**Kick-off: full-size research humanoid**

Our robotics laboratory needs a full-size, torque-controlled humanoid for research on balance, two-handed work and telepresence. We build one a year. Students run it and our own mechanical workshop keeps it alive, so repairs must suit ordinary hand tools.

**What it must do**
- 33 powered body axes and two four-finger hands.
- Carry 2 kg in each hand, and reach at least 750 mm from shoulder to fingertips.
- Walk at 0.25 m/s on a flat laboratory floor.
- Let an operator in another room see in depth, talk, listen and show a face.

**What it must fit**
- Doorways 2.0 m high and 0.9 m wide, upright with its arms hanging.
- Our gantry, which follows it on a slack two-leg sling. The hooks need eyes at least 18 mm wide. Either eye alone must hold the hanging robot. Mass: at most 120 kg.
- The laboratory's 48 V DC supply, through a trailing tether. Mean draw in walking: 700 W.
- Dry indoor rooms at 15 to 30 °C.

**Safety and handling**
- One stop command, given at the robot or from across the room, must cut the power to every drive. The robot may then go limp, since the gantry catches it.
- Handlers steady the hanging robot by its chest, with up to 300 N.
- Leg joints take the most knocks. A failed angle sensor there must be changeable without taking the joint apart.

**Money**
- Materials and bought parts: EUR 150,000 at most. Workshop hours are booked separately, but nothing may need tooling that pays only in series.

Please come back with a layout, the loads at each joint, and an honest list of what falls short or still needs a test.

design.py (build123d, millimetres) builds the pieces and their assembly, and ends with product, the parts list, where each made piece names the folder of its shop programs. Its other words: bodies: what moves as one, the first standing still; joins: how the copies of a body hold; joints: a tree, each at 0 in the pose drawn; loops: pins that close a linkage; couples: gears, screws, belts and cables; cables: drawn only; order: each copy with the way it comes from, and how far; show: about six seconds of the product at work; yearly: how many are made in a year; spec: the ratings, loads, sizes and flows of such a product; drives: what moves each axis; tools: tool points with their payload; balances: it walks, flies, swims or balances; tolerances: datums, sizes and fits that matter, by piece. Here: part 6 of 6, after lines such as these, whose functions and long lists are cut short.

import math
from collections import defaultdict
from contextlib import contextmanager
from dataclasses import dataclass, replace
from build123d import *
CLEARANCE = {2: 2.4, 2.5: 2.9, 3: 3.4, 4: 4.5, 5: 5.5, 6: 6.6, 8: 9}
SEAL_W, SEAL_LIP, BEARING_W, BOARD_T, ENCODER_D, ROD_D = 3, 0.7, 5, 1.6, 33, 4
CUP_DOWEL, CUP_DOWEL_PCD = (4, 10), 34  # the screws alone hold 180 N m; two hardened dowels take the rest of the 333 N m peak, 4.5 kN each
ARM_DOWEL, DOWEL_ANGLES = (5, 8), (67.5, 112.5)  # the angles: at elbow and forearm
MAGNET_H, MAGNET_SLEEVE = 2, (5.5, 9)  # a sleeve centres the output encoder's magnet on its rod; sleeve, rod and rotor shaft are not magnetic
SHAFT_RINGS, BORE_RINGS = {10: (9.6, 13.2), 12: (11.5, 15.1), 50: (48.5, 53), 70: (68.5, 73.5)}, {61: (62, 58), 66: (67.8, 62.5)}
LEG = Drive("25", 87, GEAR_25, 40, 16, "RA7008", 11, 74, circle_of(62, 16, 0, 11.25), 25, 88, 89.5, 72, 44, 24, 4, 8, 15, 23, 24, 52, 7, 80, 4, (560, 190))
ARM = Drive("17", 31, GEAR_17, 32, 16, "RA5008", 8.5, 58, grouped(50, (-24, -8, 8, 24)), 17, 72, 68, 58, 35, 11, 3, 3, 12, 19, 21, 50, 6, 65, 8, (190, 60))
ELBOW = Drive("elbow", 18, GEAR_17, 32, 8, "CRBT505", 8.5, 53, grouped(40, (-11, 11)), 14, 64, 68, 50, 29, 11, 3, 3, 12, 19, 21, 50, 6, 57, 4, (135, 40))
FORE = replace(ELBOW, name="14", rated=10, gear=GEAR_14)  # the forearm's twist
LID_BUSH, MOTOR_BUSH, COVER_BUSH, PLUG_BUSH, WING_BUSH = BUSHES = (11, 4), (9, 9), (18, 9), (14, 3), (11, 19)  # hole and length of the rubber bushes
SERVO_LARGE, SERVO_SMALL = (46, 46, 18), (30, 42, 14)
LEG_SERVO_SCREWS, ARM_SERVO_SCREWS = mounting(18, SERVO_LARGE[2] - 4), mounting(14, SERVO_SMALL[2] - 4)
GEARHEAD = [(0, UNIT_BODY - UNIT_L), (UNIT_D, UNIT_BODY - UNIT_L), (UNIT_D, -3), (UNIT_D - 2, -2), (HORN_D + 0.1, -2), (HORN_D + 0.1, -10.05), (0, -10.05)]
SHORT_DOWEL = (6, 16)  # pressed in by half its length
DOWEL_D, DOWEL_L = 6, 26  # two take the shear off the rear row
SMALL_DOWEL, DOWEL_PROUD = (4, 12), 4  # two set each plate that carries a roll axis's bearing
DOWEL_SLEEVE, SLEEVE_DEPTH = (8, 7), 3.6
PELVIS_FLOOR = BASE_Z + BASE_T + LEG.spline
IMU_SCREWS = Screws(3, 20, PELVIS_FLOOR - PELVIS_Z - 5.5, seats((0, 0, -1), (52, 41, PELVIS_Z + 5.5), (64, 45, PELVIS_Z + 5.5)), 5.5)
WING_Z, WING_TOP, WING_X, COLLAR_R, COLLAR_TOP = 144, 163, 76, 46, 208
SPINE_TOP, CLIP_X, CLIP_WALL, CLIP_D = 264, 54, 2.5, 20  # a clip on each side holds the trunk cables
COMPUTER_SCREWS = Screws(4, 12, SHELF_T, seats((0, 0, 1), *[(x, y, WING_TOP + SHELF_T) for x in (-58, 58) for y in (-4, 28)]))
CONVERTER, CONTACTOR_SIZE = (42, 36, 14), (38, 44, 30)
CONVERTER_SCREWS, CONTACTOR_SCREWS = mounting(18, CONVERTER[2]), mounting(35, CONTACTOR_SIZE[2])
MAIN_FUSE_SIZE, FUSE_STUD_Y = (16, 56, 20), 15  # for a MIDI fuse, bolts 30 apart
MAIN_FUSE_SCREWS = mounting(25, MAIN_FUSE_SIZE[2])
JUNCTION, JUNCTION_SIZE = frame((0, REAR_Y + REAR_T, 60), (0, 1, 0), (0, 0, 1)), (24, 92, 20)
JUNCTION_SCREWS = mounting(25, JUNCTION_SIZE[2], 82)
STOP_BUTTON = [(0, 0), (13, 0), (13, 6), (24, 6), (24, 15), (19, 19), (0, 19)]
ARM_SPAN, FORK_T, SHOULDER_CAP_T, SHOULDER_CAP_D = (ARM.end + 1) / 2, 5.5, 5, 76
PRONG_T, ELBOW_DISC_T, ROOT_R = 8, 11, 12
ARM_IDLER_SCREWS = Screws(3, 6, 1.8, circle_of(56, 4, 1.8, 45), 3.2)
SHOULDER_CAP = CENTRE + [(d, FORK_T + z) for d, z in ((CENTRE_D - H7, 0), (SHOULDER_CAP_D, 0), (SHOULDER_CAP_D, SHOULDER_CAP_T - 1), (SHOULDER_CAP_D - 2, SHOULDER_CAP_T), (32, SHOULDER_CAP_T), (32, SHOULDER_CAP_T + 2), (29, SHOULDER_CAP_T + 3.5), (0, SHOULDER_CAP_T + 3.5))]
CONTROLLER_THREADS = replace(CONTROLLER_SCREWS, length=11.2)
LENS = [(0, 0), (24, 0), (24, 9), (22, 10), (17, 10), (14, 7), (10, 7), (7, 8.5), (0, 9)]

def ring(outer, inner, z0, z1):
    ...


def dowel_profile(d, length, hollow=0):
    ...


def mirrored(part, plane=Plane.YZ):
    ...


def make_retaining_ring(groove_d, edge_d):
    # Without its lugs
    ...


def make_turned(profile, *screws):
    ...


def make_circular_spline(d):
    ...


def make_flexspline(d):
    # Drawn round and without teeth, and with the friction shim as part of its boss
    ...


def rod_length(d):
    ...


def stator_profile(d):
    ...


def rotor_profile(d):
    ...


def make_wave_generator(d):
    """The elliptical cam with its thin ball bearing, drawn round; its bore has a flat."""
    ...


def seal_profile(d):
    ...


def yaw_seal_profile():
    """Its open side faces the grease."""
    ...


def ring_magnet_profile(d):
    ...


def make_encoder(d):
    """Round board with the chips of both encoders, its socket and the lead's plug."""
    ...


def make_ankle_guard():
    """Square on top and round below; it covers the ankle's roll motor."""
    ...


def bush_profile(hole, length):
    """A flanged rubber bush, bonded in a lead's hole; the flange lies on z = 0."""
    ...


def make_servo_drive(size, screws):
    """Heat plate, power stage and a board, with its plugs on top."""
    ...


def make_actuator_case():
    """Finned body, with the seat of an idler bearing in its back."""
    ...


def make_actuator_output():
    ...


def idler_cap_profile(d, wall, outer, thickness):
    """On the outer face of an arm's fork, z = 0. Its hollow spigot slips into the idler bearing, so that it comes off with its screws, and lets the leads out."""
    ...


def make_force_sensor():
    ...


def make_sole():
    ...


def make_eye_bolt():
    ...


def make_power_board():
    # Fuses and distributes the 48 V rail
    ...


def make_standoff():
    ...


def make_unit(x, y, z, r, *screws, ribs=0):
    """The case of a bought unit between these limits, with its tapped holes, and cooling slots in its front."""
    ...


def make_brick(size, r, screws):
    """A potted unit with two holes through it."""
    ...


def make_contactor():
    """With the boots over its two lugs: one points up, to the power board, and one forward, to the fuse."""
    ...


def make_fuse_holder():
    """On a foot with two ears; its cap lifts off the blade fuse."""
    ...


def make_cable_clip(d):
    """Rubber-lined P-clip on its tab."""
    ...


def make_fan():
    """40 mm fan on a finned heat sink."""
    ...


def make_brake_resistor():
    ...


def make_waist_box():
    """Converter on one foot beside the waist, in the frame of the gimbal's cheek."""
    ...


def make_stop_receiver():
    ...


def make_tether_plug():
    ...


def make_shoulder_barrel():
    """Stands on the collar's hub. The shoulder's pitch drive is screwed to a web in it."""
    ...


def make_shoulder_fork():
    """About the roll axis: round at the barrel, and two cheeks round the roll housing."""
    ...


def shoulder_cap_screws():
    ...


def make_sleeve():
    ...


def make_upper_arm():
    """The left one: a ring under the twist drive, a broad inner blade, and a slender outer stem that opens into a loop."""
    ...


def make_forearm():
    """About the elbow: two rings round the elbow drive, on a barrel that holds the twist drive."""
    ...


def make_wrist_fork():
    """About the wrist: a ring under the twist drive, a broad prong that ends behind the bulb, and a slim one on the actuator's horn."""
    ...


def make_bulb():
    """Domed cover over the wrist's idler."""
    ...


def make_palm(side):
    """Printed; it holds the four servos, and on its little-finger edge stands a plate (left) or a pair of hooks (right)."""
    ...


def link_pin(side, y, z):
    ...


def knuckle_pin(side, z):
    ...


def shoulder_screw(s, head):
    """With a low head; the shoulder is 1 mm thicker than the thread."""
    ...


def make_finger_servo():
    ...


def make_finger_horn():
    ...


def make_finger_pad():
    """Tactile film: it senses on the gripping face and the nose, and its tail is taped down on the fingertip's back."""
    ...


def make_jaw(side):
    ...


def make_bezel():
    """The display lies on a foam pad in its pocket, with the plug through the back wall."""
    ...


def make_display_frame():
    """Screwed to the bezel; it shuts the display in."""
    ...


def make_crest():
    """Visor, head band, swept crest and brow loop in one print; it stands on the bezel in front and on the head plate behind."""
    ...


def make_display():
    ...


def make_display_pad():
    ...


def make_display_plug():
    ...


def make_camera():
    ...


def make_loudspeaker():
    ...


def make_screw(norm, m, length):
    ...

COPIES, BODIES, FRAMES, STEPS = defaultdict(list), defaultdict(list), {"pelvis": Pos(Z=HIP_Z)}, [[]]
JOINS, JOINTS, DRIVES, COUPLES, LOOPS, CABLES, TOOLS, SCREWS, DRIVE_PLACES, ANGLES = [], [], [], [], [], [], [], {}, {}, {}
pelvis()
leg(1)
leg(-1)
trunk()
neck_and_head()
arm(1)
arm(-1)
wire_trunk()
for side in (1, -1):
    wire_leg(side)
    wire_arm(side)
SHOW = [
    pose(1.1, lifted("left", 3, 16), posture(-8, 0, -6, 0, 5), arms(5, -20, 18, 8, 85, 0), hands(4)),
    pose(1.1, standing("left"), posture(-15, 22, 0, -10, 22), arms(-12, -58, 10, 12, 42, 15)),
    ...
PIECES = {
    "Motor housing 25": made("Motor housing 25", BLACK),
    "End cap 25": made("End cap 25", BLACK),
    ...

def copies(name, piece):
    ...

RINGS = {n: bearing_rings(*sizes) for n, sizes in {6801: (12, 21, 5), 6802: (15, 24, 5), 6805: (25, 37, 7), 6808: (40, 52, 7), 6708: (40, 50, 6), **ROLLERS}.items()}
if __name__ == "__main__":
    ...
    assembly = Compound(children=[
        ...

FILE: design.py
        *copies("Shoulder cap", make_turned(SHOULDER_CAP, shoulder_cap_screws())),  # Shoulder cap
        *copies("Shoulder idler cap", make_turned(idler_cap_profile(ARM, FORK_T, SHOULDER_CAP_D, SHOULDER_CAP_T), ARM_IDLER_SCREWS)),  # Shoulder idler cap
        *copies("Elbow idler cap", make_turned(idler_cap_profile(ELBOW, PRONG_T, ELBOW.case_d + 1, SHOULDER_CAP_T), ARM_IDLER_SCREWS)),  # Elbow idler cap
        *copies("Wrist bulb", make_bulb()),  # Wrist bulb
        *copies("Jaw left", make_jaw(1)),  # Jaw left
        *copies("Jaw right", make_jaw(-1)),  # Jaw right
        *copies("Shoulder barrel", make_shoulder_barrel()),  # Shoulder barrel
        *copies("Shoulder fork", make_shoulder_fork()),  # Shoulder fork
        *copies("Upper arm left", make_upper_arm()),  # Upper arm left
        *copies("Upper arm right", mirrored(make_upper_arm())),  # Upper arm right
        *copies("Forearm", make_forearm()),  # Forearm
        *copies("Wrist fork", make_wrist_fork()),  # Wrist fork
        *copies("Upper-arm sleeve", make_sleeve()),  # Upper-arm sleeve
        *copies("Ankle motor guard", make_ankle_guard()),  # Ankle motor guard
        *copies("Palm left", make_palm(1)),  # Palm left
        *copies("Palm right", make_palm(-1)),  # Palm right
        *copies("Display bezel", make_bezel()),  # Display bezel
        *copies("Display frame", make_display_frame()),  # Display frame
        *copies("Head crest", make_crest()),  # Head crest
        *copies("Sole", make_sole()),  # Sole
        *copies("Power board", make_power_board()),  # Power board
        *copies("Gear circular spline 25", make_circular_spline(LEG)),  # Gear circular spline 25
        *copies("Gear flexspline 25", make_flexspline(LEG)),  # Gear flexspline 25
        *copies("Wave generator 25", make_wave_generator(LEG)),  # Wave generator 25
        *copies("Motor stator 25", make_turned(stator_profile(LEG))),  # Motor stator 25
        *copies("Motor rotor 25", make_turned(rotor_profile(LEG))),  # Motor rotor 25
        *copies("Gear circular spline 17", make_circular_spline(ARM)),  # Gear circular spline 17
        *copies("Gear flexspline 17", make_flexspline(ARM)),  # Gear flexspline 17
        *copies("Wave generator 17", make_wave_generator(ARM)),  # Wave generator 17
        *copies("Motor stator 17", make_turned(stator_profile(ARM))),  # Motor stator 17
        *copies("Motor rotor 17", make_turned(rotor_profile(ARM))),  # Motor rotor 17
        *copies("Gear circular spline 14", make_circular_spline(FORE)),  # Gear circular spline 14
        *copies("Gear flexspline 14", make_flexspline(FORE)),  # Gear flexspline 14
        *copies("Wave generator 14", make_wave_generator(FORE)),  # Wave generator 14
        *copies("Motor stator 14", make_turned(stator_profile(ELBOW))),  # Motor stator 14
        *copies("Motor rotor 14", make_turned(rotor_profile(ELBOW))),  # Motor rotor 14
        *copies("Lip seal 25", make_turned(seal_profile(LEG))),  # Lip seal 25
        *copies("Encoder ring magnet 25", make_turned(ring_magnet_profile(LEG))),  # Encoder ring magnet 25
        *copies("Encoder rod 25", make_turned(ring(ROD_D, 0, 0, rod_length(LEG)))),  # Encoder rod 25
        *copies("Encoder board 25", make_encoder(LEG)),  # Encoder board 25
        *copies("Lip seal 17", make_turned(seal_profile(ARM))),  # Lip seal 17
        *copies("Encoder ring magnet 17", make_turned(ring_magnet_profile(ARM))),  # Encoder ring magnet 17
        *copies("Encoder rod 17", make_turned(ring(ROD_D, 0, 0, rod_length(ARM)))),  # Encoder rod 17
        *copies("Encoder board 17", make_encoder(ARM)),  # Encoder board 17
        *copies("Bearing 6801 inner ring", RINGS[6801][0]),  # Bearing 6801 inner ring
        *copies("Bearing 6801 outer ring", RINGS[6801][1]),  # Bearing 6801 outer ring
        *copies("Bearing 6802 inner ring", RINGS[6802][0]),  # Bearing 6802 inner ring
        *copies("Bearing 6802 outer ring", RINGS[6802][1]),  # Bearing 6802 outer ring
        *copies("Bearing 6805 inner ring", RINGS[6805][0]),  # Bearing 6805 inner ring
        *copies("Bearing 6805 outer ring", RINGS[6805][1]),  # Bearing 6805 outer ring
        *copies("Bearing 6808 inner ring", RINGS[6808][0]),  # Bearing 6808 inner ring
        *copies("Bearing 6808 outer ring", RINGS[6808][1]),  # Bearing 6808 outer ring
        *copies("Bearing 6708 inner ring", RINGS[6708][0]),  # Bearing 6708 inner ring
        *copies("Bearing 6708 outer ring", RINGS[6708][1]),  # Bearing 6708 outer ring
        *copies("Bearing RA7008 inner ring", RINGS["RA7008"][0]),  # Bearing RA7008 inner ring
        *copies("Bearing RA7008 outer ring", RINGS["RA7008"][1]),  # Bearing RA7008 outer ring
        *copies("Bearing SX011814 inner ring", RINGS["SX011814"][0]),  # Bearing SX011814 inner ring
        *copies("Bearing SX011814 outer ring", RINGS["SX011814"][1]),  # Bearing SX011814 outer ring
        *copies("Bearing RA5008 inner ring", RINGS["RA5008"][0]),  # Bearing RA5008 inner ring
        *copies("Bearing RA5008 outer ring", RINGS["RA5008"][1]),  # Bearing RA5008 outer ring
        *copies("Bearing CRBT505 inner ring", RINGS["CRBT505"][0]),  # Bearing CRBT505 inner ring
        *copies("Bearing CRBT505 outer ring", RINGS["CRBT505"][1]),  # Bearing CRBT505 outer ring
        *copies("Shaft ring 10", make_retaining_ring(*SHAFT_RINGS[10])),  # Shaft ring 10
        *copies("Shaft ring 12", make_retaining_ring(*SHAFT_RINGS[12])),  # Shaft ring 12
        *copies("Shaft ring 50", make_retaining_ring(*SHAFT_RINGS[50])),  # Shaft ring 50
        *copies("Shaft ring 70", make_retaining_ring(*SHAFT_RINGS[70])),  # Shaft ring 70
        *copies("Bore ring 61", make_retaining_ring(*BORE_RINGS[61])),  # Bore ring 61
        *copies("Bore ring 66", make_retaining_ring(*BORE_RINGS[66])),  # Bore ring 66
        *copies("Yaw seal", make_turned(yaw_seal_profile())),  # Yaw seal
        *copies("Encoder magnet", make_turned(ring(ROD_D, 0, 0, MAGNET_H))),  # Encoder magnet
        *copies("Insert M2", make_turned(ring(3, 2, -4, 0))),  # Insert M2
        *copies("Insert M3", make_turned(ring(4, 3, -6, 0))),  # Insert M3
        *copies("Insert M4", make_turned(ring(5, 4, -8, 0))),  # Insert M4
        *copies("Leg servo drive", make_servo_drive(SERVO_LARGE, LEG_SERVO_SCREWS)),  # Leg servo drive
        *copies("Arm servo drive", make_servo_drive(SERVO_SMALL, ARM_SERVO_SCREWS)),  # Arm servo drive
        *copies("Hand controller", make_servo_drive(SERVO_SMALL, CONTROLLER_THREADS)),  # Hand controller
        *copies("Cable bush 11x19", make_turned(bush_profile(*WING_BUSH))),  # Cable bush 11x19
        *copies("Cable bush 9x9", make_turned(bush_profile(*MOTOR_BUSH))),  # Cable bush 9x9
        *copies("Cable bush 18x9", make_turned(bush_profile(*COVER_BUSH))),  # Cable bush 18x9
        *copies("Cable bush 11x4", make_turned(bush_profile(*LID_BUSH))),  # Cable bush 11x4
        *copies("Cable bush 14x3", make_turned(bush_profile(*PLUG_BUSH))),  # Cable bush 14x3
        *copies("Cable clamp", make_cable_clip(CLIP_D)),  # Cable clamp
        *copies("Main fuse holder", make_brick(MAIN_FUSE_SIZE, 2, MAIN_FUSE_SCREWS)),  # Main fuse holder
        *copies("Junction", make_brick(JUNCTION_SIZE, 2, JUNCTION_SCREWS)),  # Junction
        *copies("Eye bolt", make_eye_bolt()),  # Eye bolt
        *copies("Fuse holder", make_fuse_holder()),  # Fuse holder
        *copies("Actuator case", make_actuator_case()),  # Actuator case
        *copies("Actuator gearhead", make_turned(GEARHEAD)),  # Actuator gearhead
        *copies("Actuator output", make_actuator_output()),  # Actuator output
        *copies("Finger servo", make_finger_servo()),  # Finger servo
        *copies("Finger servo horn", make_finger_horn()),  # Finger servo horn
        *copies("Knuckle pin", make_turned(shoulder_screw(knuckle_pin(1, 0), 6))),  # Knuckle pin
        *copies("Link pin", make_turned(shoulder_screw(link_pin(1, 0, 0), 4.5))),  # Link pin
        *copies("Fingertip sensor", make_finger_pad()),  # Fingertip sensor
        *copies("Force sensor", make_force_sensor()),  # Force sensor
        *copies("Inertial unit", make_unit((46, 70), (35, 53), (PELVIS_FLOOR, PELVIS_FLOOR + 12), 2, IMU_SCREWS)),  # Inertial unit
        *copies("Computer", make_unit((-70, 70), (-44, 68), (WING_TOP - 44, WING_TOP), 4, COMPUTER_SCREWS, ribs=7)),  # Computer
        *copies("Logic converter", make_brick(CONVERTER, 2, CONVERTER_SCREWS)),  # Logic converter
        *copies("Contactor", make_contactor()),  # Contactor
        *copies("Waist converter", make_waist_box()),  # Waist converter
        *copies("Dowel", make_turned(dowel_profile(DOWEL_D, DOWEL_L))),  # Dowel
        *copies("Small dowel", make_turned(dowel_profile(*SMALL_DOWEL))),  # Small dowel
        *copies("Cup dowel", make_turned(dowel_profile(*CUP_DOWEL))),  # Cup dowel
        *copies("Short dowel", make_turned(dowel_profile(*SHORT_DOWEL))),  # Short dowel
        *copies("Pull dowel", make_turned(dowel_profile(*ARM_DOWEL, 2.5))),  # Pull dowel
        *copies("Dowel sleeve", make_turned(dowel_profile(*DOWEL_SLEEVE, CLEARANCE[5]))),  # Dowel sleeve
        *copies("Converter plug", make_unit((-8, 8), (-4, 4), (0, 24), 1.5)),  # Converter plug
        *copies("Stop receiver", make_stop_receiver()),  # Stop receiver
        *copies("Emergency stop button", make_turned(STOP_BUTTON)),  # Emergency stop button
        *copies("Tether plug", make_tether_plug()),  # Tether plug
        *copies("Fan", make_fan()),  # Fan
        *copies("Brake resistor", make_brake_resistor()),  # Brake resistor
        *copies("Standoff", make_standoff()),  # Standoff
        *copies("Display", make_display()),  # Display
        *copies("Display pad", make_display_pad()),  # Display pad
        *copies("Display plug", make_display_plug()),  # Display plug
        *copies("Stereo camera", make_camera()),  # Stereo camera
        *copies("Camera lens", make_turned(LENS)),  # Camera lens
        *copies("Loudspeaker", make_loudspeaker()),  # Loudspeaker
        *copies("Countersunk screw M3x8, thread lock", make_screw(*SCREWS["Countersunk screw M3x8, thread lock"])),  # Countersunk screw M3x8, thread lock
        *copies("Set screw M3x3, thread lock", make_screw(*SCREWS["Set screw M3x3, thread lock"])),  # Set screw M3x3, thread lock
        *copies("Cap screw M2x4, thread lock", make_screw(*SCREWS["Cap screw M2x4, thread lock"])),  # Cap screw M2x4, thread lock
        *copies("Cap screw M2x5, thread lock", make_screw(*SCREWS["Cap screw M2x5, thread lock"])),  # Cap screw M2x5, thread lock
        *copies("Cap screw M2x8, thread lock", make_screw(*SCREWS["Cap screw M2x8, thread lock"])),  # Cap screw M2x8, thread lock
        *copies("Cap screw M2.5x8, thread lock", make_screw(*SCREWS["Cap screw M2.5x8, thread lock"])),  # Cap screw M2.5x8, thread lock
        *copies("Cap screw M2.5x10, thread lock", make_screw(*SCREWS["Cap screw M2.5x10, thread lock"])),  # Cap screw M2.5x10, thread lock
        *copies("Cap screw M2.5x12, thread lock", make_screw(*SCREWS["Cap screw M2.5x12, thread lock"])),  # Cap screw M2.5x12, thread lock
        *copies("Cap screw M3x6, thread lock", make_screw(*SCREWS["Cap screw M3x6, thread lock"])),  # Cap screw M3x6, thread lock

        *copies("Cap screw M3x8, thread lock", make_screw(*SCREWS["Cap screw M3x8, thread lock"])),  # Cap screw M3x8, thread lock
        *copies("Cap screw M3x10, thread lock", make_screw(*SCREWS["Cap screw M3x10, thread lock"])),  # Cap screw M3x10, thread lock
        *copies("Cap screw M3x12, thread lock", make_screw(*SCREWS["Cap screw M3x12, thread lock"])),  # Cap screw M3x12, thread lock
        *copies("Cap screw M3x12", make_screw(*SCREWS["Cap screw M3x12"])),  # Cap screw M3x12
        *copies("Cap screw M3x14, thread lock", make_screw(*SCREWS["Cap screw M3x14, thread lock"])),  # Cap screw M3x14, thread lock
        *copies("Cap screw M3x16, thread lock", make_screw(*SCREWS["Cap screw M3x16, thread lock"])),  # Cap screw M3x16, thread lock
        *copies("Cap screw M3x18, thread lock", make_screw(*SCREWS["Cap screw M3x18, thread lock"])),  # Cap screw M3x18, thread lock
        *copies("Cap screw M3x20, thread lock", make_screw(*SCREWS["Cap screw M3x20, thread lock"])),  # Cap screw M3x20, thread lock
        *copies("Cap screw M3x25, thread lock", make_screw(*SCREWS["Cap screw M3x25, thread lock"])),  # Cap screw M3x25, thread lock
        *copies("Cap screw M3x25", make_screw(*SCREWS["Cap screw M3x25"])),  # Cap screw M3x25
        *copies("Cap screw M3x35, thread lock", make_screw(*SCREWS["Cap screw M3x35, thread lock"])),  # Cap screw M3x35, thread lock
        *copies("Cap screw M3x40, thread lock", make_screw(*SCREWS["Cap screw M3x40, thread lock"])),  # Cap screw M3x40, thread lock
        *copies("Cap screw M4x8, thread lock", make_screw(*SCREWS["Cap screw M4x8, thread lock"])),  # Cap screw M4x8, thread lock
        *copies("Cap screw M4x10, thread lock", make_screw(*SCREWS["Cap screw M4x10, thread lock"])),  # Cap screw M4x10, thread lock
        *copies("Cap screw M4x12, thread lock", make_screw(*SCREWS["Cap screw M4x12, thread lock"])),  # Cap screw M4x12, thread lock
        *copies("Cap screw M4x14, thread lock", make_screw(*SCREWS["Cap screw M4x14, thread lock"])),  # Cap screw M4x14, thread lock
        *copies("Cap screw M4x16, thread lock", make_screw(*SCREWS["Cap screw M4x16, thread lock"])),  # Cap screw M4x16, thread lock
        *copies("Cap screw M4x20, thread lock", make_screw(*SCREWS["Cap screw M4x20, thread lock"])),  # Cap screw M4x20, thread lock
        *copies("Cap screw M4x25, thread lock", make_screw(*SCREWS["Cap screw M4x25, thread lock"])),  # Cap screw M4x25, thread lock
        *copies("Cap screw M4x30, thread lock", make_screw(*SCREWS["Cap screw M4x30, thread lock"])),  # Cap screw M4x30, thread lock
        *copies("Cap screw M4x35, thread lock", make_screw(*SCREWS["Cap screw M4x35, thread lock"])),  # Cap screw M4x35, thread lock
        *copies("Cap screw M5x8, thread lock", make_screw(*SCREWS["Cap screw M5x8, thread lock"])),  # Cap screw M5x8, thread lock
        *copies("Cap screw M5x10, thread lock", make_screw(*SCREWS["Cap screw M5x10, thread lock"])),  # Cap screw M5x10, thread lock
        *copies("Cap screw M5x12, thread lock", make_screw(*SCREWS["Cap screw M5x12, thread lock"])),  # Cap screw M5x12, thread lock
        *copies("Cap screw M5x16, thread lock", make_screw(*SCREWS["Cap screw M5x16, thread lock"])),  # Cap screw M5x16, thread lock
        *copies("Cap screw M5x18, thread lock", make_screw(*SCREWS["Cap screw M5x18, thread lock"])),  # Cap screw M5x18, thread lock
        *copies("Cap screw M5x20, thread lock", make_screw(*SCREWS["Cap screw M5x20, thread lock"])),  # Cap screw M5x20, thread lock
        *copies("Cap screw M5x25, thread lock", make_screw(*SCREWS["Cap screw M5x25, thread lock"])),  # Cap screw M5x25, thread lock
        *copies("Cap screw M6x10, thread lock", make_screw(*SCREWS["Cap screw M6x10, thread lock"])),  # Cap screw M6x10, thread lock
        *copies("Cap screw M6x16, thread lock", make_screw(*SCREWS["Cap screw M6x16, thread lock"])),  # Cap screw M6x16, thread lock
        *copies("Cap screw M6x20, thread lock", make_screw(*SCREWS["Cap screw M6x20, thread lock"])),  # Cap screw M6x20, thread lock
        *copies("Button screw M3x6, thread lock", make_screw(*SCREWS["Button screw M3x6, thread lock"])),  # Button screw M3x6, thread lock
        *copies("Button screw M3x10, thread lock", make_screw(*SCREWS["Button screw M3x10, thread lock"])),  # Button screw M3x10, thread lock
        *copies("Button screw M6x16, thread lock", make_screw(*SCREWS["Button screw M6x16, thread lock"])),  # Button screw M6x16, thread lock
    ])

product = {
    "name": "Full-size research humanoid robot",
    "yearly": 1,
    "balances": True,
    "pieces": PIECES,
    "bodies": dict(BODIES),
    "joins": JOINS,
    "joints": JOINTS,
    "drives": DRIVES,
    "couples": COUPLES,
    "loops": LOOPS,
    "tools": TOOLS,
    "cables": CABLES,
    "order": STEPS[0],
    "show": SHOW,
    # Each size 25 cup is screwed to its hub and its dowel holes are reamed through the hub's; the two then stay a pair.
    "tolerances": {"together": [["Gear flexspline 25", hub] for hub in ("Output hub 25", "Output hub yaw")]},
    "spec": {"grams": 100000, "volts": 48, "watts": 700},
}
